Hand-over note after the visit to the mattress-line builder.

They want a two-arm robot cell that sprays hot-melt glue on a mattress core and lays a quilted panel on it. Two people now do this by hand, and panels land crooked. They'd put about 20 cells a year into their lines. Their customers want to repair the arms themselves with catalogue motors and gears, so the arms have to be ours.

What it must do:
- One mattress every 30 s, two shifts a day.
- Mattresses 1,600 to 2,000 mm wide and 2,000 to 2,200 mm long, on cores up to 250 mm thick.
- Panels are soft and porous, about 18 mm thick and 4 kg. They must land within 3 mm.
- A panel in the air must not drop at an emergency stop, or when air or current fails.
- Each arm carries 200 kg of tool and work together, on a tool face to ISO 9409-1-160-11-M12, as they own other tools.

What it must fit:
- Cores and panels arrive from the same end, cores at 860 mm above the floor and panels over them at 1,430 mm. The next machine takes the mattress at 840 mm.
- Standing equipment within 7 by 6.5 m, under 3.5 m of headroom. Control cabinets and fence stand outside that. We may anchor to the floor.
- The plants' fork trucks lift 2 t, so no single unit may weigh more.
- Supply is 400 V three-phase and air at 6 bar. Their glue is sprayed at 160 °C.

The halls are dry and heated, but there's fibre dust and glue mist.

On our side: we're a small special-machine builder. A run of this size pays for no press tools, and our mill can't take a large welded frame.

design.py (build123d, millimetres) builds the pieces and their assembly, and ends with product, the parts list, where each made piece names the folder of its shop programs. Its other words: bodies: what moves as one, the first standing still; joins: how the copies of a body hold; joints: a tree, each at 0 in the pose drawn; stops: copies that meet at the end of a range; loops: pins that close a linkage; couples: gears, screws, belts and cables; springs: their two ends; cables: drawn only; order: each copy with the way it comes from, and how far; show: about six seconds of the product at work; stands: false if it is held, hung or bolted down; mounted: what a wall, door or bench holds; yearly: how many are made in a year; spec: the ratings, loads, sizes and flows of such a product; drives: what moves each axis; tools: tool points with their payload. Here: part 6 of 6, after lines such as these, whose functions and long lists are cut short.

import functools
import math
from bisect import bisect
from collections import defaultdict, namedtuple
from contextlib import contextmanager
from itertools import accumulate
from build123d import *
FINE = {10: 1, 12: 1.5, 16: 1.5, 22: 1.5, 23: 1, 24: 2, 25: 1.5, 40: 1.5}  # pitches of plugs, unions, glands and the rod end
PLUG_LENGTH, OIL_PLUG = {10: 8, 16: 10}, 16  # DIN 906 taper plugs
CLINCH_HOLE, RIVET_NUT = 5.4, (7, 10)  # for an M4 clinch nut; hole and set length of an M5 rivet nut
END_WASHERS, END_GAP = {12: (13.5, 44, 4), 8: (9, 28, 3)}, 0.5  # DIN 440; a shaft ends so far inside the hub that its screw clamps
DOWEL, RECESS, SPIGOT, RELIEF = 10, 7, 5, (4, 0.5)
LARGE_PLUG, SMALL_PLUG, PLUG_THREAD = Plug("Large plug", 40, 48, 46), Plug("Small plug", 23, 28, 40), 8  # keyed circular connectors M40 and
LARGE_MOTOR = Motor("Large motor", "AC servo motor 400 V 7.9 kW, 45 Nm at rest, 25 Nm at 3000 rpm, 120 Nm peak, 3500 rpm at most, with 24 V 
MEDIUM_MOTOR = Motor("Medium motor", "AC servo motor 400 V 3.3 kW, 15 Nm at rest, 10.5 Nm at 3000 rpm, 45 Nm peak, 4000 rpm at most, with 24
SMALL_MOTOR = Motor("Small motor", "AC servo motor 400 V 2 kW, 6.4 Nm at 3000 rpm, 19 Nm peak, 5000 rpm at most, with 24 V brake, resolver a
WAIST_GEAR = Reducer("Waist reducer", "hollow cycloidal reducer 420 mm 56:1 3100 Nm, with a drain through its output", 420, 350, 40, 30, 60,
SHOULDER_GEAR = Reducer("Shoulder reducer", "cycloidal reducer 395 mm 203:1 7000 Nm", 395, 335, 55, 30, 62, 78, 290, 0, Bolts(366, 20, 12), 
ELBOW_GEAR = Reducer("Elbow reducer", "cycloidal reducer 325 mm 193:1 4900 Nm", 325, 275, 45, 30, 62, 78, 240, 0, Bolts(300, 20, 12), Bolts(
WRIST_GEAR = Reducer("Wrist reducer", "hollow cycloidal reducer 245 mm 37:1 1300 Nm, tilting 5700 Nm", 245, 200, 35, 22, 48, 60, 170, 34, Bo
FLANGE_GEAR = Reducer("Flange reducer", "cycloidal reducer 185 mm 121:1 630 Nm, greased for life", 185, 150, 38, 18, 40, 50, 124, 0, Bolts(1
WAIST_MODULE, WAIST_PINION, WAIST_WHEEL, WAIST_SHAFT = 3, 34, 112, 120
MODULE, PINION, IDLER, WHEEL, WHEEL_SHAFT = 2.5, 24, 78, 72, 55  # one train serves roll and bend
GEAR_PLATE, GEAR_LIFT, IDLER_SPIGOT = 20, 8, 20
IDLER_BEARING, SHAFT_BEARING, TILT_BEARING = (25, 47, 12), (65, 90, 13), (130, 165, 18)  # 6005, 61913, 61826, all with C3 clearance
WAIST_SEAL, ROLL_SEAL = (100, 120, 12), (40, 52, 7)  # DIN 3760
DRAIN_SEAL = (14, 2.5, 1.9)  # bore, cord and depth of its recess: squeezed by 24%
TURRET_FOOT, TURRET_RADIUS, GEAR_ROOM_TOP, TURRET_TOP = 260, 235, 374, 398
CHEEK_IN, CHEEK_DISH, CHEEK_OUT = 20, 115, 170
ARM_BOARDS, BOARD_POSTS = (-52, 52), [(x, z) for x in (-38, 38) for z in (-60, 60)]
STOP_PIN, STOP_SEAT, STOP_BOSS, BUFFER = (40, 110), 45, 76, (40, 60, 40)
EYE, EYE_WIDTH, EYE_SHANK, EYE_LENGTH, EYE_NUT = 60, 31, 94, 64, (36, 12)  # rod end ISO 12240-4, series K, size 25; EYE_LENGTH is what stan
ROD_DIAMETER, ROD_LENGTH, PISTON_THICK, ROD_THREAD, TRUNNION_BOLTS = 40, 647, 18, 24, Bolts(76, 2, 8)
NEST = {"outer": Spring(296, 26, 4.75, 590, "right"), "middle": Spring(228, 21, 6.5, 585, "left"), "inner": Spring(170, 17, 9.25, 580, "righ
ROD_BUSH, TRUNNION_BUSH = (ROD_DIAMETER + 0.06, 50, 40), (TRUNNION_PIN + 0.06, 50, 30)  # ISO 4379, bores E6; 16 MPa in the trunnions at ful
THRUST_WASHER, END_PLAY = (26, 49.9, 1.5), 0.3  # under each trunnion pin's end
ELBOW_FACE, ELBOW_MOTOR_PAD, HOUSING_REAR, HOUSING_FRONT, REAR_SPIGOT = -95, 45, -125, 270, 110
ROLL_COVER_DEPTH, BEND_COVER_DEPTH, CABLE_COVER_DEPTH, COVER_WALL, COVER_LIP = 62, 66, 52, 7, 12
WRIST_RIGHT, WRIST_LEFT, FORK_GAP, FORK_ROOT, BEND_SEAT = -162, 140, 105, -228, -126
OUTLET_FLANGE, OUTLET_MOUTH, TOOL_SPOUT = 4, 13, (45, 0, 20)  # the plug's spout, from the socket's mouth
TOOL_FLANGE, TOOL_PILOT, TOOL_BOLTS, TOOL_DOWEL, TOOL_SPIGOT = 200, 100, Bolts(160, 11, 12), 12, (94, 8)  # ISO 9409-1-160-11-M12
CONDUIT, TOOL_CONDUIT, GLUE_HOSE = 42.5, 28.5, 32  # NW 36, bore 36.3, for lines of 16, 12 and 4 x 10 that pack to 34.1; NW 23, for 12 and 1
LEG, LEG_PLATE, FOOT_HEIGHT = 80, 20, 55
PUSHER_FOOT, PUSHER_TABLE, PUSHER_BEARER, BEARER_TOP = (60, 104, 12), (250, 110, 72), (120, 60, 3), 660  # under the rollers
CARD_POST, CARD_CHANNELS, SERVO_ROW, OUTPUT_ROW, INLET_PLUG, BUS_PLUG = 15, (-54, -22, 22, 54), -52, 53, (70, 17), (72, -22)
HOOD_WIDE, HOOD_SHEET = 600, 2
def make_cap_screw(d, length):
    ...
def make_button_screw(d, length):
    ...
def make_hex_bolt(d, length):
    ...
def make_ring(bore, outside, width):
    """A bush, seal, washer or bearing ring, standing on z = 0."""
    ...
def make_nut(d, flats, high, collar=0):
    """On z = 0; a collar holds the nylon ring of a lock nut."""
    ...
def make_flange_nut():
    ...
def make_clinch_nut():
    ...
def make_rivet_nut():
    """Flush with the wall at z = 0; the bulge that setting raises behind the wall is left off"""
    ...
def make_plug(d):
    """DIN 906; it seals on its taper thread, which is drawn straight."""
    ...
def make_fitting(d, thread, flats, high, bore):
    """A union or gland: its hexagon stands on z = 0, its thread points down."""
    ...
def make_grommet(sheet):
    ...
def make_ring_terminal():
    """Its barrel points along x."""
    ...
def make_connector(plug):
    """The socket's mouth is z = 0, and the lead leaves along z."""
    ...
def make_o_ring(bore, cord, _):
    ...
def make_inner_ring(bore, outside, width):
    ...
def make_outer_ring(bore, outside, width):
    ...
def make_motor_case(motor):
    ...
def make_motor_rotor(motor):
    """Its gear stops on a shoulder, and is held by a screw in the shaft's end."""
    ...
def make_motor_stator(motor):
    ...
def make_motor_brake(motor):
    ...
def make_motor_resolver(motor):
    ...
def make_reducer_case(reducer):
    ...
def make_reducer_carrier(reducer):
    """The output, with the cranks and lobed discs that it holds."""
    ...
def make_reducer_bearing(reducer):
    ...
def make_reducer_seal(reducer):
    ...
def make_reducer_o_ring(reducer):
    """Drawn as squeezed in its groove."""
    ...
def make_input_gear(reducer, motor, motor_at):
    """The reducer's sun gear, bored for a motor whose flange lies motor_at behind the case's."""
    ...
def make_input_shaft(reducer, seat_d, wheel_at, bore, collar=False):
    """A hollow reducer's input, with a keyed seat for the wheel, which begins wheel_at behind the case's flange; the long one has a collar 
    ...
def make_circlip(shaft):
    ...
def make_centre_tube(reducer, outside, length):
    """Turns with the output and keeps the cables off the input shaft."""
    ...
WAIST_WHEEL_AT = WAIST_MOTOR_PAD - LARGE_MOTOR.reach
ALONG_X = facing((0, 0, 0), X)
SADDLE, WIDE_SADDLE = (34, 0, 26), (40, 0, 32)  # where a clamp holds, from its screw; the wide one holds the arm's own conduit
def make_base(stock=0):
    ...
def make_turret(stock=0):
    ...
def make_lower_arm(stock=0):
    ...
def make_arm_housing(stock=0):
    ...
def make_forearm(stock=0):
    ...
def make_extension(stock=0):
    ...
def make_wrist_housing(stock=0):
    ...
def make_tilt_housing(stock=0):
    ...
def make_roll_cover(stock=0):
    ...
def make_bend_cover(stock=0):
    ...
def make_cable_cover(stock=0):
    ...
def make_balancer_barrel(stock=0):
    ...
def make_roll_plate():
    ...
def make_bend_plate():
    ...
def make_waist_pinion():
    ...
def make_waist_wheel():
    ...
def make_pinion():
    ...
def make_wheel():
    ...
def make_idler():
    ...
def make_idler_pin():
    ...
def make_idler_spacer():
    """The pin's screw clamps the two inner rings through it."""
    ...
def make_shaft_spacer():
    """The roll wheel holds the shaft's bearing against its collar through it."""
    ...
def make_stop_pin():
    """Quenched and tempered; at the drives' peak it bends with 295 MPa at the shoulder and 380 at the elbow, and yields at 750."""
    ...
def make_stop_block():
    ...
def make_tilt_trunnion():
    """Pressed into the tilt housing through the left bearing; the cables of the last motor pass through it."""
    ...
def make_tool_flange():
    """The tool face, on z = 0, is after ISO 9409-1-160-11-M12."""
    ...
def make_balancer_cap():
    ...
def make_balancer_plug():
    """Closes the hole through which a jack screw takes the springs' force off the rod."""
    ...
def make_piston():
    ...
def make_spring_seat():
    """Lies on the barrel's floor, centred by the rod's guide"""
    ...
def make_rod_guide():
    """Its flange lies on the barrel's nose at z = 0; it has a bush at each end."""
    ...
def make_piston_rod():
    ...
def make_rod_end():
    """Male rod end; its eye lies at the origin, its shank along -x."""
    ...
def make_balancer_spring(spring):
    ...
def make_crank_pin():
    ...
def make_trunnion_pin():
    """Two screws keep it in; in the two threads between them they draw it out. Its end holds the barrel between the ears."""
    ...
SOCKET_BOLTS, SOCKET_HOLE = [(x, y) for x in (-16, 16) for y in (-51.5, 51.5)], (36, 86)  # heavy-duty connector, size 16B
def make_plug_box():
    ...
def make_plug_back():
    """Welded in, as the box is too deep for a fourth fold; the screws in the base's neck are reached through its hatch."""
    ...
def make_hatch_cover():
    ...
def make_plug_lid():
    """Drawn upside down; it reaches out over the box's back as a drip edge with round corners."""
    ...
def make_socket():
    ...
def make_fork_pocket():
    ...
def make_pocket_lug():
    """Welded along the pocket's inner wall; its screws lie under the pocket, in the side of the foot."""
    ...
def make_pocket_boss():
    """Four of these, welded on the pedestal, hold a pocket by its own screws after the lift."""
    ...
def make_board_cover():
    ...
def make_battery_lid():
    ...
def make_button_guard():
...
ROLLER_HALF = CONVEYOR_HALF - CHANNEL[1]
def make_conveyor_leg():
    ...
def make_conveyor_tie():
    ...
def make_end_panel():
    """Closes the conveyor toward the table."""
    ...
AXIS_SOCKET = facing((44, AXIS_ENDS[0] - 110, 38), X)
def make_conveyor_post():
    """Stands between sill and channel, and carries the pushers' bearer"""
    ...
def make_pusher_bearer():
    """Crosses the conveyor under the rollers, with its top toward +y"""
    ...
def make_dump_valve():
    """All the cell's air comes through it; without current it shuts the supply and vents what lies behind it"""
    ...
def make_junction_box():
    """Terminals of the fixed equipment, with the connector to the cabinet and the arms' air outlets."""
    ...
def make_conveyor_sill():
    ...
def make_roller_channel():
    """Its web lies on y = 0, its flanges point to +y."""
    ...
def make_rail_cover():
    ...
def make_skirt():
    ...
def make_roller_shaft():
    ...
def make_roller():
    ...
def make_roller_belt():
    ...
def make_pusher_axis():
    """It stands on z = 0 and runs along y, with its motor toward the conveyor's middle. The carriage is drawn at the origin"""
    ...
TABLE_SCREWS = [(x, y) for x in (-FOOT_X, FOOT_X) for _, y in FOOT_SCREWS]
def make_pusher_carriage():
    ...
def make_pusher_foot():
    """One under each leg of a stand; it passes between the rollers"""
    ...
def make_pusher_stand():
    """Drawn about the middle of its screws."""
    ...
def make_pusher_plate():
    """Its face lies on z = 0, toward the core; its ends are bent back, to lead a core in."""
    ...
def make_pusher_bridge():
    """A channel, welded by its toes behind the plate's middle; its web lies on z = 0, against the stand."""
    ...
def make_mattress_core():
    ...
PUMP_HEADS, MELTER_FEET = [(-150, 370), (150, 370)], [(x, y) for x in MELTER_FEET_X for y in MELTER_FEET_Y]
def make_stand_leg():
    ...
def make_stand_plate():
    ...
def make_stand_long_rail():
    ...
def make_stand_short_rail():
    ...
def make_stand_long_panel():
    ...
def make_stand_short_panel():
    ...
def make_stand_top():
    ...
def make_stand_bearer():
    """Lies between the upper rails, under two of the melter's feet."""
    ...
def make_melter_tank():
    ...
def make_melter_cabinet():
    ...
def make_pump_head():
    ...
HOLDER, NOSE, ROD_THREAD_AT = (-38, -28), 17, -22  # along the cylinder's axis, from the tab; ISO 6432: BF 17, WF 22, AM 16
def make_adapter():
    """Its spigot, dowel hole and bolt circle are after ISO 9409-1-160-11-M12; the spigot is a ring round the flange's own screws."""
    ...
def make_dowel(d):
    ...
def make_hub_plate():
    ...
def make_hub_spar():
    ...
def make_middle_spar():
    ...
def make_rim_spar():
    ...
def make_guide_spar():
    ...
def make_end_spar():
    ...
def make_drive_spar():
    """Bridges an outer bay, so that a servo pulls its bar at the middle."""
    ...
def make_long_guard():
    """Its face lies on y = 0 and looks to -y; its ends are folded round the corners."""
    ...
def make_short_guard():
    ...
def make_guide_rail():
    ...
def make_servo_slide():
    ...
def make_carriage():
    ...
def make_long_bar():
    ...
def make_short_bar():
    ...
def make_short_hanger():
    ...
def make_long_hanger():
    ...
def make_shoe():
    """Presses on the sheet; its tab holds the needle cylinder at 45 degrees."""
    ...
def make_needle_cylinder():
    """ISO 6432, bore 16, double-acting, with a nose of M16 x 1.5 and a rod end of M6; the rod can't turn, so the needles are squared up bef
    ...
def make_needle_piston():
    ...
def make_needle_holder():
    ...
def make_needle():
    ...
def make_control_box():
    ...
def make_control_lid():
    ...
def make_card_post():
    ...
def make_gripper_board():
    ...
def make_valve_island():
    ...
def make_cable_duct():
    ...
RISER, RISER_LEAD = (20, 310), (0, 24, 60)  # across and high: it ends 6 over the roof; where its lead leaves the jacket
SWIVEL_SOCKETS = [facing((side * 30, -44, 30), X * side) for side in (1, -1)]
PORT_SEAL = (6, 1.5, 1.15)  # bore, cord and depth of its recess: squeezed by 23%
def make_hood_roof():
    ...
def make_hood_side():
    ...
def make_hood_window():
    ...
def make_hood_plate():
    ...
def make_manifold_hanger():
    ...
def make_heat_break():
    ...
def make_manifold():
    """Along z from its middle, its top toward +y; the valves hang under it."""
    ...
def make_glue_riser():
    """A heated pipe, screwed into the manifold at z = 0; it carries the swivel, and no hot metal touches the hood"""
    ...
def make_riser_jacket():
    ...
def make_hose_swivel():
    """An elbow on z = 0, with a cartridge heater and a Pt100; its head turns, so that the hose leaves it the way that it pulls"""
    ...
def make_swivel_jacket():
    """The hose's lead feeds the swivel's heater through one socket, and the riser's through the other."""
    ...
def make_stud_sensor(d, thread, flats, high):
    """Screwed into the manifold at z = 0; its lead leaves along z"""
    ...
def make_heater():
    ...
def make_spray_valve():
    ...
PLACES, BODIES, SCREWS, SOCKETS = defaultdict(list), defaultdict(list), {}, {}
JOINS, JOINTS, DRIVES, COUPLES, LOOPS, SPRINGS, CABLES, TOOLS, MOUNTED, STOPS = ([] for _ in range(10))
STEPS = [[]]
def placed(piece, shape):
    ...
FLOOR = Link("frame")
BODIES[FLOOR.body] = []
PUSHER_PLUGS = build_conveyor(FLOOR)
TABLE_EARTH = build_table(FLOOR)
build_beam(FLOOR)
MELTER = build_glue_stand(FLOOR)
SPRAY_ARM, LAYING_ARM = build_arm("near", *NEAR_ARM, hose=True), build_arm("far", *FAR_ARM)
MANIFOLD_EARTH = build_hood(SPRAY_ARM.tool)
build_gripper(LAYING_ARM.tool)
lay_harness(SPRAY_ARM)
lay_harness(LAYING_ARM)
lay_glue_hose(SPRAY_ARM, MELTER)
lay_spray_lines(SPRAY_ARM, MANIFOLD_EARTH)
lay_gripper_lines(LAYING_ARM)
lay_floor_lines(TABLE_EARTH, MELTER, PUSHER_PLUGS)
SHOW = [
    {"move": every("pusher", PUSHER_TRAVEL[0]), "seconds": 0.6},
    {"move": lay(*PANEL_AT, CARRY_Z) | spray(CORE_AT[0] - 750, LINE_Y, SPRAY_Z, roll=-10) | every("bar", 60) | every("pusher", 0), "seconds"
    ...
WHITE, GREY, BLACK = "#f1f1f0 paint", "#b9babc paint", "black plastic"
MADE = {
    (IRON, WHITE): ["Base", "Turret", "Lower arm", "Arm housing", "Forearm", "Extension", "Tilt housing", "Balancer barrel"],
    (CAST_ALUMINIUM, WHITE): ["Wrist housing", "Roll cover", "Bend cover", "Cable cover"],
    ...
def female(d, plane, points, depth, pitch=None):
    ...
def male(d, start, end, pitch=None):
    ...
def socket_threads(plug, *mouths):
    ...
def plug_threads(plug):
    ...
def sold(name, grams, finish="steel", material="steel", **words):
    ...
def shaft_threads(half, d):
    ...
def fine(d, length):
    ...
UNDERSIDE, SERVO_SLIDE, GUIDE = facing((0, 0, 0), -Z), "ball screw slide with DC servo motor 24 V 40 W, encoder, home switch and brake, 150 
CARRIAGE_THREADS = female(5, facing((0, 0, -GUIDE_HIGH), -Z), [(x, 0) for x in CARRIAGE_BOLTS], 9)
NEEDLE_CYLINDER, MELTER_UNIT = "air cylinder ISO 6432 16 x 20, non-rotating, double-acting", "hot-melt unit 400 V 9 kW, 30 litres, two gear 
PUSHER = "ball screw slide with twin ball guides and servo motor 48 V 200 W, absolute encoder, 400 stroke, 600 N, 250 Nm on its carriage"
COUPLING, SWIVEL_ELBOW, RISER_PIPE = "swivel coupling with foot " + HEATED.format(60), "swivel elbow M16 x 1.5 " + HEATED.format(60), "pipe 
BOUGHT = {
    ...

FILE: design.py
    "Circlip": sold("circlip DIN 471 55 x 2", 12, "blackened steel", "spring steel", flexible=True),
    "Waist circlip": sold("light circlip 120 x 2", 35, "blackened steel", "spring steel", flexible=True),
    "Wide washer": sold("washer ISO 7093 10.5 x 30 x 2.5", 12),
    "Drum washer": sold("washer ISO 7093 13 x 37 x 3", 22),
    "Rod bush": sold("self-lubricating bronze bush ISO 4379 40 x 50 x 40", 250, "bronze", "bronze"),
    "Trunnion bush": sold("self-lubricating bronze bush ISO 4379 40 x 50 x 30", 185, "bronze", "bronze"),
    "Thrust washer": sold("self-lubricating bronze thrust washer 26 x 50 x 1.5", 18, "bronze", "bronze"),
    "Rod end": sold("rod end ISO 12240-4 K 25, maintenance-free, M24 x 2, 120 kN static", 750, threads=male(ROD_THREAD, (-37, 0, 0), (-EYE_SHANK, 0, 0), FINE[ROD_THREAD])),
    "Buffer": sold("polyurethane bush 40 x 60 x 40, 90 Shore A", 75, "black plastic", "TPU"),
    **{f"End washer {d}": sold(f"washer DIN 440 {bore} x {outside} x {thick}", 0.00617 * (outside**2 - bore**2) * thick) for d, (bore, outside, thick) in END_WASHERS.items()},
    "Dowel": {"bought": "ISO2338 10x24"},
    "Tool dowel": {"bought": "ISO2338 12x24"},
    "Thin nut M6": {"bought": "ISO4035 M6"},
    "Thin nut M24 fine": sold("thin nut ISO 8675 M24 x 2", 55, threads=female(ROD_THREAD, Plane.XY.offset(EYE_NUT[1]), [(0, 0)], EYE_NUT[1], FINE[ROD_THREAD])),
    "Lock nut M8": {"bought": "ISO7040 M8"},
    "Thin nut M12": {"bought": "ISO4035 M12"},
    "Thin nut M16": {"bought": "ISO4035 M16"},
    "Thin nut M16 fine": {"bought": "ISO4035 M16x1.5"},
    "Clinch nut": {"bought": "CLINCH M4"},
    "Flange nut M4": sold("flanged lock nut M4", 1, threads=female(4, Plane.XY.offset(5.5), [(0, 0)], 5.5)),
    "Rivet nut": sold("knurled rivet nut M5, flush head", 2, threads=female(5, Plane.XY, [(0, 0)], RIVET_NUT[1])),
    "Ring terminal": sold("ring terminal M6, 4 mm2", 2, "tin", "copper"),
    "Oil plug": sold("magnetic taper plug DIN 906 M16 x 1.5", 12, threads=fine(OIL_PLUG, PLUG_LENGTH[OIL_PLUG])),
    "Air inlet": sold("bulkhead push-in union M16 x 1.5, for tube 10", 35, "brass", "brass", threads=fine(16, 14)),
    "Socket": sold("keyed heavy-duty panel socket 16B, modular, 500 V 40 A", 300, "#8d8f92 paint", "aluminium", threads=female(4, Plane.XY, SOCKET_BOLTS, 10)),
    "Measuring board": sold("resolver measuring board 24 V with battery", 240, "green plastic", "FR4", threads=female(4, UNDERSIDE, BOARD_POSTS, 10)),
    "Brake board": sold("brake release board 24 V, six buttons", 140, "green plastic", "FR4", threads=female(4, UNDERSIDE, BOARD_POSTS, 10)),
    "Drain seal": {"bought": "ORING 14x2.5"},
    "Conduit clamp": sold("conduit holder for 42.5 mm", 60, BLACK, "PA6"),
    "Hose clamp": sold("hose holder for 32 mm", 50, BLACK, "PA6"),
    "Tool conduit clamp": sold("conduit holder for 28.5 mm", 50, BLACK, "PA6"),
    "Large plug": sold("keyed hybrid plug M40 x 1.5, 630 V 70 A, with signal contacts", 220, "black paint", "zinc", threads=plug_threads(LARGE_PLUG)),
    "Small plug": sold("keyed hybrid plug M23 x 1, 630 V 30 A, with signal contacts", 80, "black paint", "zinc", threads=plug_threads(SMALL_PLUG)),
    "Tool socket": sold("keyed hybrid panel socket M40 x 1.5, 400 V 25 A, with signal and air contacts", 150, "black paint", "zinc", threads=socket_threads(LARGE_PLUG, Plane.XY.offset(OUTLET_MOUTH))),
    "Tool plug": sold("keyed hybrid angle plug M40 x 1.5, 400 V 25 A, with signal and air contacts and a grip for conduit 28.5 mm", 200, "black paint", "zinc", threads=plug_threads(LARGE_PLUG)),
    "Hose coupling": sold(COUPLING, 400, "stainless steel", "stainless steel"),
    "Coupling jacket": sold(COUPLING, 180, BLACK, "phenolic laminate", threads=socket_threads(SMALL_PLUG, *COUPLING_SOCKETS)),
    "Hose swivel": sold(SWIVEL_ELBOW, 330, "stainless steel", "stainless steel", threads=fine(16, 12)),
    "Swivel jacket": sold(SWIVEL_ELBOW, 150, BLACK, "phenolic laminate", threads=socket_threads(SMALL_PLUG, *SWIVEL_SOCKETS)),
    "Glue riser": sold(RISER_PIPE, 680, "stainless steel", "stainless steel", threads=fine(16, 12) + female(16, Plane.XY.offset(RISER[1]), [(0, 0)], 16, FINE[16])),
    "Riser jacket": sold(RISER_PIPE, 120, "black rubber", "silicone"),
    "Levelling foot": sold("levelling foot M16, pad 90", 450, "blackened steel", threads=male(16, (0, 0, 36), (0, 0, FOOT_HEIGHT + 45))),
    "Small levelling foot": sold("levelling foot M12, pad 76", 250, "blackened steel", threads=male(12, (0, 0, 36), (0, 0, FOOT_HEIGHT + 45))),
    "Quilted panel": sold("quilted mattress panel 2000 x 1800", 4000, "#f2f2f2 fabric", "fabric", prop=True),
    "Mattress core": sold("mattress core 2100 x 2000 x 200", 30000, "#dcdcda fabric", "foam", prop=True),
    "Camera": sold("industrial camera 24 V 20 MP with lens", 600, BLACK, "aluminium", threads=female(5, ALONG_X, CAMERA_BOLTS, 10)),
    "Line laser": sold("line laser 24 V class 2", 500, BLACK, "aluminium", threads=female(5, ALONG_X, CAMERA_BOLTS, 10)),
    "Stop button": sold("emergency stop button 22 mm, two break contacts", 70, "red plastic", "plastic", threads=fine(22, 48)),
    "Stop station": sold("emergency stop station, two break contacts", 260, "#e3c21a plastic", "plastic"),
    "Work sensor": sold("laser distance sensor 24 V class 1, 20 to 400 mm", 70, BLACK, "plastic"),
    "Dump valve": sold("two-channel soft-start and dump valve G1/2, 24 V, monitored", 1100, "aluminium", "aluminium"),
    "Stop button nut": sold("ring nut M22 x 1.5", 5, BLACK, "plastic", threads=female(22, Plane.XY.offset(6), [(0, 0)], 6, 1.5)),
    "Roller shaft": sold("conveyor roller 76 x 2540 with poly-V head", 6200, threads=shaft_threads(ROLLER_HALF, 10)),
    "Roller": sold("conveyor roller 76 x 2540 with poly-V head", 11500, "zinc steel"),
    "Motor roller shaft": sold("motor roller 400 V 120 W with encoder, 76 x 2540 with poly-V head", 9000, threads=shaft_threads(ROLLER_HALF, 10)),
    "Motor roller": sold("motor roller 400 V 120 W with encoder, 76 x 2540 with poly-V head", 12000, "zinc steel"),
    "Junction box": sold("terminal box 400 V 32 A with keyed connector and two air outlets", 4500, "light grey paint"),
    "Roller belt": sold("elastic poly-V belt 4PJ536", 20, "black rubber", "rubber"),
    "Pusher axis": sold(PUSHER, 7500, "aluminium", "aluminium", threads=socket_threads(SMALL_PLUG, AXIS_SOCKET)),
    "Pusher carriage": sold(PUSHER, 2000, "aluminium", "aluminium", threads=female(8, Plane.XY.offset(PUSHER_TABLE[2]), TABLE_SCREWS, 16)),
    "Melter tank": sold(MELTER_UNIT, 85000, "#8e8f90 paint", threads=female(8, UNDERSIDE, [(x, -y) for x, y in MELTER_FEET], 18)),
    "Melter cabinet": sold(MELTER_UNIT, 18000, "#2f574d paint"),
    "Pump head": sold(MELTER_UNIT, 9000, "#b8bdc3 paint"),
    "Servo slide": sold(SERVO_SLIDE, 1900, "blackened steel"),
    "Servo carriage": sold(SERVO_SLIDE, 350, threads=CARRIAGE_THREADS),
    "Guide rail": sold(GUIDE, 650),
    "Guide carriage": sold(GUIDE, 350, threads=CARRIAGE_THREADS),
    "Needle cylinder": sold(NEEDLE_CYLINDER, 85, "stainless steel", "stainless steel", threads=fine(16, NOSE)),
    "Needle piston": sold(NEEDLE_CYLINDER, 20, threads=male(6, (0, 0, ROD_THREAD_AT), (0, 0, HOLDER[0]))),
    "Needle": sold("hardened gripper needle 2 x 40", 1),
    "Cable duct": sold("cable duct 60 x 24", 300, "#3a3a3c plastic", "PVC"),
    "Valve island": sold("valve island 24 V with RS-485 node, eight double-solenoid 5/2 valves, each with a check valve in its supply", 1800, "#3a3a3c paint", "aluminium"),
    "Grommet": sold("grommet 36 in 44, for sheet 2", 10, "black rubber", "silicone"),
    "Cable gland": sold("cable gland M25 x 1.5 with strain relief and multiple insert", 20, BLACK, "PA6", threads=fine(25, 10)),
    "Gland nut": sold("lock nut M25 x 1.5", 4, BLACK, "PA6", threads=female(25, Plane.XY.offset(6), [(0, 0)], 6, FINE[25])),
    "Card post": sold("hexagon spacer M3 x 15", 3, "brass", "brass", threads=female(3, Plane.XY.offset(CARD_POST), [(0, 0)], CARD_POST)),
    "Heater": sold("screw-in tubular heater M12 x 1.5, 400 V 3000 W with thermal cut-out", 700, threads=fine(12, 15)),  # the bar loses 1750 W at 160 C; the heater's sheath then runs at 205 to 270
    "Temperature sensor": sold("screw-in Pt100 sensor M8, 250 C", 25, "stainless steel", "stainless steel", threads=male(8, (0, 0, 0), (0, 0, -20))),
    "Thermal cut-out": sold("screw-in thermal cut-out M6, opens at 200 C, 400 V 16 A, manual reset", 20, "brass", "brass", threads=male(6, (0, 0, 0), (0, 0, -10))),
    "Glue plug": sold("taper plug DIN 906 M16 x 1.5", 12, threads=fine(16, PLUG_LENGTH[16])),
    "Air plug": sold("taper plug DIN 906 M10 x 1", 4, threads=fine(10, PLUG_LENGTH[10])),
    "Air union": sold("union M10 x 1 with sealing edge, for PTFE tube 8", 25, "brass", "brass", threads=fine(10, 8)),
    "Port seal": {"bought": "ORING 6x1.5", "material": "rubber FKM"},
    "Spray valve": sold("hot-melt spray valve with nozzle and 24 V pilot valve", 650, "#3a3a3c paint", "stainless steel"),
}

if __name__ == "__main__":
    assembly = Compound(children=[
        *placed("Conveyor leg", make_conveyor_leg()),  # Conveyor leg
        *placed("Leg plate", make_leg_plate()),  # Leg plate
        *placed("Conveyor tie", make_conveyor_tie()),  # Conveyor tie
        *placed("Work sensor", make_work_sensor()),  # Work sensor
        *placed("End panel", make_end_panel()),  # End panel
        *placed("Conveyor sill", make_conveyor_sill()),  # Conveyor sill
        *placed("Rivet nut", make_rivet_nut()),  # Rivet nut
        *placed("Earth boss", make_earth_boss()),  # Earth boss
        *placed("Ring terminal", make_ring_terminal()),  # Ring terminal
        *placed("Cap screw M6x12", make_cap_screw(6, 12)),  # Cap screw M6x12
        *placed("Roller channel", make_roller_channel()),  # Roller channel
        *placed("Conveyor post", make_conveyor_post()),  # Conveyor post
        *placed("Pusher bearer", make_pusher_bearer()),  # Pusher bearer
        *placed("Pusher foot", make_pusher_foot()),  # Pusher foot
        *placed("Pusher stand", make_pusher_stand()),  # Pusher stand
        *placed("Thin nut M16", make_nut(16, 24, 8)),  # Thin nut M16
        *placed("Levelling foot", make_levelling_foot(16, 90)),  # Levelling foot
        *placed("Junction box", make_junction_box()),  # Junction box
        *placed("Dump valve", make_dump_valve()),  # Dump valve
        *placed("Cap screw M5x16", make_cap_screw(5, 16)),  # Cap screw M5x16
        *placed("Motor roller shaft", make_roller_shaft()),  # Motor roller shaft
        *placed("Motor roller", make_roller()),  # Motor roller
        *placed("Roller shaft", make_roller_shaft()),  # Roller shaft
        *placed("Roller", make_roller()),  # Roller
        *placed("Roller belt", make_roller_belt()),  # Roller belt
        *placed("Cap screw M10x20", make_cap_screw(10, 20)),  # Cap screw M10x20
        *placed("Skirt", make_skirt()),  # Skirt
        *placed("Button screw M5x12", make_button_screw(5, 12)),  # Button screw M5x12
        *placed("Rail cover", make_rail_cover()),  # Rail cover
        *placed("Button screw M4x6", make_button_screw(4, 6)),  # Button screw M4x6
        *placed("Pusher axis", make_pusher_axis()),  # Pusher axis
        *placed("Pusher carriage", make_pusher_carriage()),  # Pusher carriage
        *placed("Small plug", make_connector(SMALL_PLUG)),  # Small plug
        *placed("Pusher plate", make_pusher_plate()),  # Pusher plate
        *placed("Pusher bridge", make_pusher_bridge()),  # Pusher bridge
        *placed("Cap screw M8x25", make_cap_screw(8, 25)),  # Cap screw M8x25
        *placed("Mattress core", make_mattress_core()),  # Mattress core
        *placed("Table leg", make_table_leg()),  # Table leg
        *placed("Table rail", make_table_rail()),  # Table rail
        *placed("Rail cap", make_rail_cap()),  # Rail cap
        *placed("End plate", make_end_plate()),  # End plate
        *placed("Lower tie", make_lower_tie()),  # Lower tie
        *placed("Bed strip", make_bed_strip()),  # Bed strip
        *placed("Upper tie", make_upper_tie()),  # Upper tie
        *placed("Upper tail drum shaft", make_drum_shaft("Upper")),  # Upper tail drum shaft
        *placed("Upper tail drum", make_drum("Upper")),  # Upper tail drum
        *placed("Hex bolt M10x90", make_hex_bolt(10, 90)),  # Hex bolt M10x90
        *placed("Drum washer", make_ring(13, 37, 3)),  # Drum washer
        *placed("Cap screw M12x25", make_cap_screw(12, 25)),  # Cap screw M12x25
        *placed("Upper drum motor shaft", make_drum_shaft("Upper")),  # Upper drum motor shaft
        *placed("Upper drum motor", make_drum("Upper")),  # Upper drum motor
        *placed("Upper belt", make_belt("Upper")),  # Upper belt
        *placed("Quilted panel", make_quilted_panel()),  # Quilted panel
        *placed("Lower tail drum shaft", make_drum_shaft("Lower")),  # Lower tail drum shaft
        *placed("Lower tail drum", make_drum("Lower")),  # Lower tail drum
        *placed("Lower drum motor shaft", make_drum_shaft("Lower")),  # Lower drum motor shaft
        *placed("Lower drum motor", make_drum("Lower")),  # Lower drum motor
        *placed("Lower belt", make_belt("Lower")),  # Lower belt
        *placed("Post plate", make_post_plate()),  # Post plate
        *placed("Post", make_post()),  # Post
        *placed("Stop station", make_stop_station()),  # Stop station
        *placed("Gusset", make_gusset()),  # Gusset
        *placed("Beam cheek", make_beam_cheek()),  # Beam cheek
        *placed("Beam cap", make_beam_cap()),  # Beam cap
        *placed("Beam", make_beam()),  # Beam
        *placed("Beam side", make_beam_side()),  # Beam side
        *placed("Camera", make_camera()),  # Camera
        *placed("Button screw M5x10", make_button_screw(5, 10)),  # Button screw M5x10
        *placed("Line laser", make_camera()),  # Line laser
        *placed("Stop button", make_stop_button()),  # Stop button
        *placed("Stop button nut", make_ring(22, 29, 6)),  # Stop button nut
        *placed("Stand leg", make_stand_leg()),  # Stand leg
        *placed("Stand plate", make_stand_plate()),  # Stand plate
        *placed("Stand short rail", make_stand_short_rail()),  # Stand short rail
        *placed("Stand short panel", make_stand_short_panel()),  # Stand short panel
        *placed("Stand long rail", make_stand_long_rail()),  # Stand long rail
        *placed("Stand long panel", make_stand_long_panel()),  # Stand long panel
        *placed("Stand bearer", make_stand_bearer()),  # Stand bearer
        *placed("Stand top", make_stand_top()),  # Stand top
        *placed("Thin nut M12", make_nut(12, 18, 6)),  # Thin nut M12
        *placed("Small levelling foot", make_levelling_foot(12, 76)),  # Small levelling foot
        *placed("Melter tank", make_melter_tank()),  # Melter tank
        *placed("Melter cabinet", make_melter_cabinet()),  # Melter cabinet
        *placed("Pump head", make_pump_head()),  # Pump head
        *placed("End floor plate", make_end_floor_plate()),  # End floor plate
        *placed("Long floor plate", make_long_floor_plate()),  # Long floor plate
        *placed("Frame end tube", make_frame_end_tube()),  # Frame end tube
        *placed("Frame long tube", make_frame_long_tube()),  # Frame long tube
        *placed("Frame cap", make_frame_cap()),  # Frame cap
        *placed("Frame spacer", make_frame_spacer()),  # Frame spacer
        *placed("Pedestal wall", make_pedestal_wall()),  # Pedestal wall
        *placed("Pedestal top", make_pedestal_top()),  # Pedestal top
        *placed("Seat plate", make_seat_plate()),  # Seat plate
        *placed("Cap screw M16x50", make_cap_screw(16, 50)),  # Cap screw M16x50
        *placed("Turret", make_turret()),  # Turret
        *placed("Oil plug", make_plug(OIL_PLUG)),  # Oil plug
        *placed("Conduit clamp", make_conduit_clamp(CONDUIT, WIDE_SADDLE)),  # Conduit clamp
        *placed("Stop pin", make_stop_pin()),  # Stop pin
        *placed("Buffer", make_ring(*BUFFER)),  # Buffer
        *placed("Cap screw M8x20", make_cap_screw(8, 20)),  # Cap screw M8x20
        *placed("Waist seal", make_ring(*WAIST_SEAL)),  # Waist seal
        *placed("Waist reducer case", make_reducer_case(WAIST_GEAR)),  # Waist reducer case
        *placed("Waist reducer carrier", make_reducer_carrier(WAIST_GEAR)),  # Waist reducer carrier
        *placed("Waist reducer bearing", make_reducer_bearing(WAIST_GEAR)),  # Waist reducer bearing
        *placed("Waist reducer seal", make_reducer_seal(WAIST_GEAR)),  # Waist reducer seal
        *placed("Waist reducer O-ring", make_reducer_o_ring(WAIST_GEAR)),  # Waist reducer O-ring
        *placed("Waist centre tube", make_centre_tube(WAIST_GEAR, WAIST_SEAL[0], TURRET_TOP + 12 - TURRET_FOOT)),  # Waist centre tube
        *placed("Waist input shaft", make_input_shaft(WAIST_GEAR, WAIST_SHAFT, WAIST_WHEEL_AT - TURRET_FOOT, WAIST_SEAL[0] + 2)),  # Waist input shaft
        *placed("Waist wheel", make_waist_wheel()),  # Waist wheel
        *placed("Waist circlip", make_circlip(WAIST_SHAFT)),  # Waist circlip
        *placed("Drain seal", make_o_ring(*DRAIN_SEAL)),  # Drain seal
        *placed("Cap screw M12x50", make_cap_screw(12, 50)),  # Cap screw M12x50
        *placed("Base", make_base()),  # Base
        *placed("Stop block", make_stop_block()),  # Stop block
        *placed("Cap screw M16x70", make_cap_screw(16, 70)),  # Cap screw M16x70
        *placed("Cap screw M16x60", make_cap_screw(16, 60)),  # Cap screw M16x60
        *placed("Hex bolt M24x70", make_hex_bolt(24, 70)),  # Hex bolt M24x70
        *placed("Large motor case", make_motor_case(LARGE_MOTOR)),  # Large motor case
        *placed("Large motor rotor", make_motor_rotor(LARGE_MOTOR)),  # Large motor rotor
        *placed("Large motor stator", make_motor_stator(LARGE_MOTOR)),  # Large motor stator
        *placed("Large motor brake", make_motor_brake(LARGE_MOTOR)),  # Large motor brake
        *placed("Large motor resolver", make_motor_resolver(LARGE_MOTOR)),  # Large motor resolver
        *placed("Waist pinion", make_waist_pinion()),  # Waist pinion
        *placed("End washer 12", make_ring(*END_WASHERS[12])),  # End washer 12
        *placed("Cap screw M12x35", make_cap_screw(12, 35)),  # Cap screw M12x35
        *placed("Plug box", make_plug_box()),  # Plug box
        *placed("Plug back", make_plug_back()),  # Plug back
        *placed("Hatch cover", make_hatch_cover()),  # Hatch cover
        *placed("Clinch nut", make_clinch_nut()),  # Clinch nut
        *placed("Air inlet", make_fitting(16, 14, 19, 16, 10)),  # Air inlet
        *placed("Thin nut M16 fine", make_nut(16, 24, 8)),  # Thin nut M16 fine
        *placed("Cap screw M8x16", make_cap_screw(8, 16)),  # Cap screw M8x16
        *placed("Socket", make_socket()),  # Socket
        *placed("Cap screw M4x10", make_cap_screw(4, 10)),  # Cap screw M4x10
        *placed("Plug lid", make_plug_lid()),  # Plug lid
        *placed("Button screw M4x8", make_button_screw(4, 8)),  # Button screw M4x8
        *placed("Fork pocket", make_fork_pocket()),  # Fork pocket
        *placed("Pocket lug", make_pocket_lug()),  # Pocket lug
        *placed("Pocket boss", make_pocket_boss()),  # Pocket boss
        *placed("Board cover", make_board_cover()),  # Board cover
        *placed("Measuring board", make_measuring_board()),  # Measuring board
        *placed("Brake board", make_brake_board()),  # Brake board
        *placed("Battery lid", make_battery_lid()),  # Battery lid
        *placed("Button guard", make_button_guard()),  # Button guard
        *placed("Button screw M4x16", make_button_screw(4, 16)),  # Button screw M4x16
        *placed("Button screw M4x12", make_button_screw(4, 12)),  # Button screw M4x12
        *placed("Button screw M6x16", make_button_screw(6, 16)),  # Button screw M6x16
        *placed("Shoulder reducer case", make_reducer_case(SHOULDER_GEAR)),  # Shoulder reducer case
        *placed("Shoulder reducer carrier", make_reducer_carrier(SHOULDER_GEAR)),  # Shoulder reducer carrier
        *placed("Shoulder reducer bearing", make_reducer_bearing(SHOULDER_GEAR)),  # Shoulder reducer bearing
        *placed("Shoulder reducer seal", make_reducer_seal(SHOULDER_GEAR)),  # Shoulder reducer seal
        *placed("Shoulder reducer O-ring", make_reducer_o_ring(SHOULDER_GEAR)),  # Shoulder reducer O-ring
        *placed("Shoulder input gear", make_input_gear(SHOULDER_GEAR, LARGE_MOTOR, CHEEK_DISH - CHEEK_IN)),  # Shoulder input gear
        *placed("Cap screw M12x30", make_cap_screw(12, 30)),  # Cap screw M12x30
        *placed("Lower arm", make_lower_arm()),  # Lower arm
        *placed("Cap screw M16x55", make_cap_screw(16, 55)),  # Cap screw M16x55
        *placed("Balancer barrel", make_balancer_barrel()),  # Balancer barrel
        *placed("Rod guide", make_rod_guide()),  # Rod guide
        *placed("Rod bush", make_ring(*ROD_BUSH)),  # Rod bush
        *placed("Spring seat", make_spring_seat()),  # Spring seat
        *placed("Trunnion bush", make_ring(*TRUNNION_BUSH)),  # Trunnion bush
        *placed("Thrust washer", make_ring(*THRUST_WASHER)),  # Thrust washer
        *placed("Balancer outer spring", make_balancer_spring(NEST["outer"])),  # Balancer outer spring
        *placed("Balancer middle spring", make_balancer_spring(NEST["middle"])),  # Balancer middle spring
        *placed("Balancer inner spring", make_balancer_spring(NEST["inner"])),  # Balancer inner spring
        *placed("Piston rod", make_piston_rod()),  # Piston rod
        *placed("Piston", make_piston()),  # Piston
        *placed("Hex bolt M24x65", make_hex_bolt(24, 65)),  # Hex bolt M24x65
        *placed("Rod end", make_rod_end()),  # Rod end
        *placed("Thin nut M24 fine", make_nut(ROD_THREAD, *EYE_NUT)),  # Thin nut M24 fine
        *placed("Balancer cap", make_balancer_cap()),  # Balancer cap
        *placed("Cap screw M10x35", make_cap_screw(10, 35)),  # Cap screw M10x35
        *placed("Balancer plug", make_balancer_plug()),  # Balancer plug
        *placed("Trunnion pin", make_trunnion_pin()),  # Trunnion pin
        *placed("Crank pin", make_crank_pin()),  # Crank pin
        *placed("Wide washer", make_ring(10.5, 30, 2.5)),  # Wide washer
        *placed("Arm housing", make_arm_housing()),  # Arm housing
        *placed("Elbow reducer case", make_reducer_case(ELBOW_GEAR)),  # Elbow reducer case
        *placed("Elbow reducer carrier", make_reducer_carrier(ELBOW_GEAR)),  # Elbow reducer carrier
        *placed("Elbow reducer bearing", make_reducer_bearing(ELBOW_GEAR)),  # Elbow reducer bearing
        *placed("Elbow reducer seal", make_reducer_seal(ELBOW_GEAR)),  # Elbow reducer seal
        *placed("Elbow reducer O-ring", make_reducer_o_ring(ELBOW_GEAR)),  # Elbow reducer O-ring
        *placed("Elbow input gear", make_input_gear(ELBOW_GEAR, LARGE_MOTOR, ELBOW_MOTOR_PAD - ELBOW_FACE)),  # Elbow input gear
        *placed("Wrist reducer case", make_reducer_case(WRIST_GEAR)),  # Wrist reducer case
        *placed("Wrist reducer carrier", make_reducer_carrier(WRIST_GEAR)),  # Wrist reducer carrier
        *placed("Wrist reducer bearing", make_reducer_bearing(WRIST_GEAR)),  # Wrist reducer bearing
        *placed("Wrist reducer seal", make_reducer_seal(WRIST_GEAR)),  # Wrist reducer seal
        *placed("Wrist reducer O-ring", make_reducer_o_ring(WRIST_GEAR)),  # Wrist reducer O-ring
        *placed("Roll centre tube", make_centre_tube(WRIST_GEAR, ROLL_SEAL[0], HOUSING_FRONT - HOUSING_REAR + GEAR_PLATE + ROLL_COVER_DEPTH + 8)),  # Roll centre tube
        *placed("Roll input shaft", make_input_shaft(WRIST_GEAR, WHEEL_SHAFT, HOUSING_FRONT - HOUSING_REAR + GEAR_PLATE + GEAR_LIFT, ROLL_SEAL[0] + 2, collar=True)),  # Roll input shaft
        *placed("Cap screw M10x40", make_cap_screw(10, 40)),  # Cap screw M10x40
        *placed("Shaft bearing outer ring", make_outer_ring(*SHAFT_BEARING)),  # Shaft bearing outer ring
        *placed("Shaft bearing inner ring", make_inner_ring(*SHAFT_BEARING)),  # Shaft bearing inner ring
        *placed("Roll plate", make_roll_plate()),  # Roll plate
        *placed("Cap screw M10x25", make_cap_screw(10, 25)),  # Cap screw M10x25
        *placed("Wheel", make_wheel()),  # Wheel
        *placed("Circlip", make_circlip(WHEEL_SHAFT)),  # Circlip

        *placed("Idler pin", make_idler_pin()),  # Idler pin
        *placed("Idler spacer", make_idler_spacer()),  # Idler spacer
        *placed("Idler", make_idler()),  # Idler
        *placed("Idler bearing outer ring", make_outer_ring(*IDLER_BEARING)),  # Idler bearing outer ring
        *placed("Idler bearing inner ring", make_inner_ring(*IDLER_BEARING)),  # Idler bearing inner ring
        *placed("Cap screw M10x60", make_cap_screw(10, 60)),  # Cap screw M10x60
        *placed("Medium motor case", make_motor_case(MEDIUM_MOTOR)),  # Medium motor case
        *placed("Medium motor rotor", make_motor_rotor(MEDIUM_MOTOR)),  # Medium motor rotor
        *placed("Medium motor stator", make_motor_stator(MEDIUM_MOTOR)),  # Medium motor stator
        *placed("Medium motor brake", make_motor_brake(MEDIUM_MOTOR)),  # Medium motor brake
        *placed("Medium motor resolver", make_motor_resolver(MEDIUM_MOTOR)),  # Medium motor resolver
        *placed("Pinion", make_pinion()),  # Pinion
        *placed("End washer 8", make_ring(*END_WASHERS[8])),  # End washer 8
        *placed("Cap screw M8x30", make_cap_screw(8, 30)),  # Cap screw M8x30
        *placed("Roll cover", make_roll_cover()),  # Roll cover
        *placed("Roll seal", make_ring(*ROLL_SEAL)),  # Roll seal
        *placed("Cap screw M6x25", make_cap_screw(6, 25)),  # Cap screw M6x25
        *placed("Forearm", make_forearm()),  # Forearm
        *placed("Extension", make_extension()),  # Extension
        *placed("Wrist housing", make_wrist_housing()),  # Wrist housing
        *placed("Shaft spacer", make_shaft_spacer()),  # Shaft spacer
        *placed("Button screw M6x10", make_button_screw(6, 10)),  # Button screw M6x10
        *placed("Tool socket", make_tool_socket()),  # Tool socket
        *placed("Cap screw M5x12", make_cap_screw(5, 12)),  # Cap screw M5x12
        *placed("Large plug", make_connector(LARGE_PLUG)),  # Large plug
        *placed("Tool plug", make_tool_plug()),  # Tool plug
        *placed("Hose clamp", make_conduit_clamp(GLUE_HOSE)),  # Hose clamp
        *placed("Coupling jacket", make_coupling_jacket()),  # Coupling jacket
        *placed("Tilt housing", make_tilt_housing()),  # Tilt housing
        *placed("Bend input shaft", make_input_shaft(WRIST_GEAR, WHEEL_SHAFT, BEND_SEAT - WRIST_GEAR.rim - WRIST_RIGHT + GEAR_PLATE + GEAR_LIFT, ROLL_SEAL[0] + 2)),  # Bend input shaft
        *placed("Tilt bearing outer ring", make_outer_ring(*TILT_BEARING)),  # Tilt bearing outer ring
        *placed("Tilt bearing inner ring", make_inner_ring(*TILT_BEARING)),  # Tilt bearing inner ring
        *placed("Tilt trunnion", make_tilt_trunnion()),  # Tilt trunnion
        *placed("Bend plate", make_bend_plate()),  # Bend plate
        *placed("Bend cover", make_bend_cover()),  # Bend cover
        *placed("Cap screw M6x45", make_cap_screw(6, 45)),  # Cap screw M6x45
        *placed("Flange reducer case", make_reducer_case(FLANGE_GEAR)),  # Flange reducer case
        *placed("Flange reducer carrier", make_reducer_carrier(FLANGE_GEAR)),  # Flange reducer carrier
        *placed("Flange reducer bearing", make_reducer_bearing(FLANGE_GEAR)),  # Flange reducer bearing
        *placed("Flange reducer seal", make_reducer_seal(FLANGE_GEAR)),  # Flange reducer seal
        *placed("Flange reducer O-ring", make_reducer_o_ring(FLANGE_GEAR)),  # Flange reducer O-ring
        *placed("Flange input gear", make_input_gear(FLANGE_GEAR, SMALL_MOTOR, FLANGE_GEAR.back)),  # Flange input gear
        *placed("Small motor case", make_motor_case(SMALL_MOTOR)),  # Small motor case
        *placed("Small motor rotor", make_motor_rotor(SMALL_MOTOR)),  # Small motor rotor
        *placed("Small motor stator", make_motor_stator(SMALL_MOTOR)),  # Small motor stator
        *placed("Small motor brake", make_motor_brake(SMALL_MOTOR)),  # Small motor brake
        *placed("Small motor resolver", make_motor_resolver(SMALL_MOTOR)),  # Small motor resolver
        *placed("Cap screw M6x20", make_cap_screw(6, 20)),  # Cap screw M6x20
        *placed("Tool flange", make_tool_flange()),  # Tool flange
        *placed("Cap screw M10x30", make_cap_screw(10, 30)),  # Cap screw M10x30
        *placed("Dowel", make_dowel(DOWEL)),  # Dowel
        *placed("Tool dowel", make_dowel(TOOL_DOWEL)),  # Tool dowel
        *placed("Hose coupling", make_hose_coupling()),  # Hose coupling
        *placed("Cable cover", make_cable_cover()),  # Cable cover
        *placed("Adapter", make_adapter()),  # Adapter
        *placed("Hood roof", make_hood_roof()),  # Hood roof
        *placed("Hood side", make_hood_side()),  # Hood side
        *placed("Hood window", make_hood_window()),  # Hood window
        *placed("Flange nut M4", make_flange_nut()),  # Flange nut M4
        *placed("Grommet", make_grommet(HOOD_SHEET)),  # Grommet
        *placed("Hood plate", make_hood_plate()),  # Hood plate
        *placed("Tool conduit clamp", make_conduit_clamp(TOOL_CONDUIT)),  # Tool conduit clamp
        *placed("Hose swivel", make_hose_swivel()),  # Hose swivel
        *placed("Swivel jacket", make_swivel_jacket()),  # Swivel jacket
        *placed("Cap screw M12x90", make_cap_screw(12, 90)),  # Cap screw M12x90
        *placed("Manifold", make_manifold()),  # Manifold
        *placed("Heater", make_heater()),  # Heater
        *placed("Glue plug", make_plug(16)),  # Glue plug
        *placed("Air union", make_fitting(10, 8, 13, 30, 6)),  # Air union
        *placed("Air plug", make_plug(10)),  # Air plug
        *placed("Glue riser", make_glue_riser()),  # Glue riser
        *placed("Riser jacket", make_riser_jacket()),  # Riser jacket
        *placed("Temperature sensor", make_stud_sensor(8, 20, 13, 20)),  # Temperature sensor
        *placed("Thermal cut-out", make_stud_sensor(6, 10, 17, 20)),  # Thermal cut-out
        *placed("Port seal", make_o_ring(*PORT_SEAL)),  # Port seal
        *placed("Spray valve", make_spray_valve()),  # Spray valve
        *placed("Cap screw M5x20", make_cap_screw(5, 20)),  # Cap screw M5x20
        *placed("Heat break", make_heat_break()),  # Heat break
        *placed("Manifold hanger", make_manifold_hanger()),  # Manifold hanger
        *placed("Cap screw M8x12", make_cap_screw(8, 12)),  # Cap screw M8x12
        *placed("Hub plate", make_hub_plate()),  # Hub plate
        *placed("Hub spar", make_hub_spar()),  # Hub spar
        *placed("Cap screw M8x75", make_cap_screw(8, 75)),  # Cap screw M8x75
        *placed("Guide spar", make_guide_spar()),  # Guide spar
        *placed("End spar", make_end_spar()),  # End spar
        *placed("Middle spar", make_middle_spar()),  # Middle spar
        *placed("Rim spar", make_rim_spar()),  # Rim spar
        *placed("Drive spar", make_drive_spar()),  # Drive spar
        *placed("Cap screw M8x130", make_cap_screw(8, 130)),  # Cap screw M8x130
        *placed("Lock nut M8", make_nut(8, 13, 6.8, 2.4)),  # Lock nut M8
        *placed("Servo slide", make_servo_slide()),  # Servo slide
        *placed("Servo carriage", make_carriage()),  # Servo carriage
        *placed("Guide rail", make_guide_rail()),  # Guide rail
        *placed("Guide carriage", make_carriage()),  # Guide carriage
        *placed("Long bar", make_long_bar()),  # Long bar
        *placed("Cap screw M5x45", make_cap_screw(5, 45)),  # Cap screw M5x45
        *placed("Shoe", make_shoe()),  # Shoe
        *placed("Short hanger", make_short_hanger()),  # Short hanger
        *placed("Needle cylinder", make_needle_cylinder()),  # Needle cylinder
        *placed("Needle piston", make_needle_piston()),  # Needle piston
        *placed("Thin nut M6", make_nut(6, 10, 3.2)),  # Thin nut M6
        *placed("Needle holder", make_needle_holder()),  # Needle holder
        *placed("Needle", make_needle()),  # Needle
        *placed("Cap screw M8x50", make_cap_screw(8, 50)),  # Cap screw M8x50
        *placed("Short bar", make_short_bar()),  # Short bar
        *placed("Long hanger", make_long_hanger()),  # Long hanger
        *placed("Short guard", make_short_guard()),  # Short guard
        *placed("Long guard", make_long_guard()),  # Long guard
        *placed("Cable duct", make_cable_duct()),  # Cable duct
        *placed("Valve island", make_valve_island()),  # Valve island
        *placed("Control box", make_control_box()),  # Control box
        *placed("Cable gland", make_fitting(25, 10, 29, 26, 17)),  # Cable gland
        *placed("Gland nut", make_nut(25, 32, 6)),  # Gland nut
        *placed("Card post", make_card_post()),  # Card post
        *placed("Cap screw M3x8", make_cap_screw(3, 8)),  # Cap screw M3x8
        *placed("Gripper board", make_gripper_board()),  # Gripper board
        *placed("Control lid", make_control_lid()),  # Control lid
    ])

PIECES = {name: {"folder": name.lower().replace(" ", "_"), "material": material, "finish": finish} for (material, finish), names in MADE.items() for name in names}
product = {
    "name": "Robotic mattress gluing and layer-laying cell",
    "yearly": 20,
    "pieces": PIECES | BOUGHT | SCREWS,
    "bodies": BODIES,
    "joins": JOINS,  # every screw on the arms and their tools has thread-locker, which also seals the threads that open into a gear room; it isn't listed
    "joints": JOINTS,
    "stops": STOPS,
    "loops": LOOPS,
    "couples": COUPLES,
    "springs": SPRINGS,
    # With gripper and panel the shoulder holds 5.1 kNm at most after its balancer, and the elbow 4.5; with 200 kg of tool and work, 6.6 and 5.6.
    #   Their motors then give 38 and 34 of their 45 Nm; the elbow's reducer is over its rating for full life, and under half of its peak
    "drives": DRIVES,
    "tools": TOOLS,
    # Electrics; the arms' controllers and the cell's PLC stand in cabinets of their own, which the connectors lead to. Each rail has its breaker there,
    #   and the fence round the cell, with its locked gate, is wired to the safety controller
    # 400 V 3~ 63 A for each arm: its six drives feed the motors (axes 1 to 3: 27 A, 70 A peak, on 4 mm2; axes 4 to 6: 10 A, 30 A peak, on 1.5 mm2) through the base's power socket.
    #   Each motor's cable ends in a keyed plug, and each tool's lines in one plug under the wrist.
    # 24 V 8 A from each controller: one output for each brake, by way of the brake board and a pair in the motor's cable.
    # 24 V 1 A, signal socket: the measuring board, which excites and reads each resolver on three screened pairs in the motor's cable.
    # 24 V 20 A on 2.5 mm2 and RS-485, tool cable of the laying arm: the gripper board, behind its own 20 A fuse. Each bar's servo (1.7 A, 3.6 A peak) has a bridge,
    #   inputs for its encoder and home switch, and an output for its brake; the three valve islands hang on the bus, and each bar has a bistable 5/2 valve of its own. 16.5 A at most.
    # 400 V 10 A and 24 V 3 A, tool cable of the spray arm: the manifold's heater, in series with the bar's cut-out and governed by the bar's Pt100, and the twelve pilot valves.
    # 400 V 3~ 6 A, junction box: an inverter in the cabinet for each drum motor (1.1 A) and for the motor roller (0.4 A), with an input for its encoder.
    # 48 V 15 A, junction box: a servo drive in the cabinet for each pusher (5 A, 6.5 A peak), with an input for its encoder. Both close on the line alike, to the core's width,
    #   and their currents tell that both plates touch.
    # 24 V 4 A, junction box: cameras, line laser, the dump valve's two coils, and three distance sensors on inputs of the PLC. The beam's measures
    #   the panel's front edge; from the conveyor's first the core is counted on by the encoder, and creeps at 30 mm/s until the second sees it, to within 1 mm.
    # Stop: the two contacts of the beam's button and of the station on each post reach the safety controller on the same cable. Its two contactors cut both arms' drives,
    #   the inverters, the pushers' drives, the melter, both tool cables (heater, pilot valves, gripper board) and the dump valve: all brakes fall in, and the pushers go slack.
    #   The needles stay where they are: their valves keep their place without current, the check valves keep the air in, and no spring pulls at them.
    # 400 V 3~ 16 A on 2.5 mm2, junction box: the melter, which heats its tank and, at 230 V, five zones with a Pt100 each: two hose lengths, coupling, swivel and riser.
    #   Their cores run in the hoses, and pass each fitting by its two sockets; the pumps wait until all zones are hot.
    # Earth: each base, the conveyor, the table and the manifold have a wire and a screw of their own; each motor has a core in its cable.
    # Air at 6 bar, all by way of the dump valve: from the junction box a tube runs with each arm's floor cables to the inlet at its base,
    #   and on in the harness to the valve islands or the manifold.
    "cables": CABLES,
    "order": STEPS[0],
    "stands": False,
    "mounted": MOUNTED,
    "show": SHOW,
    "spec": {"grams": 5700000, "volts": 400},
}
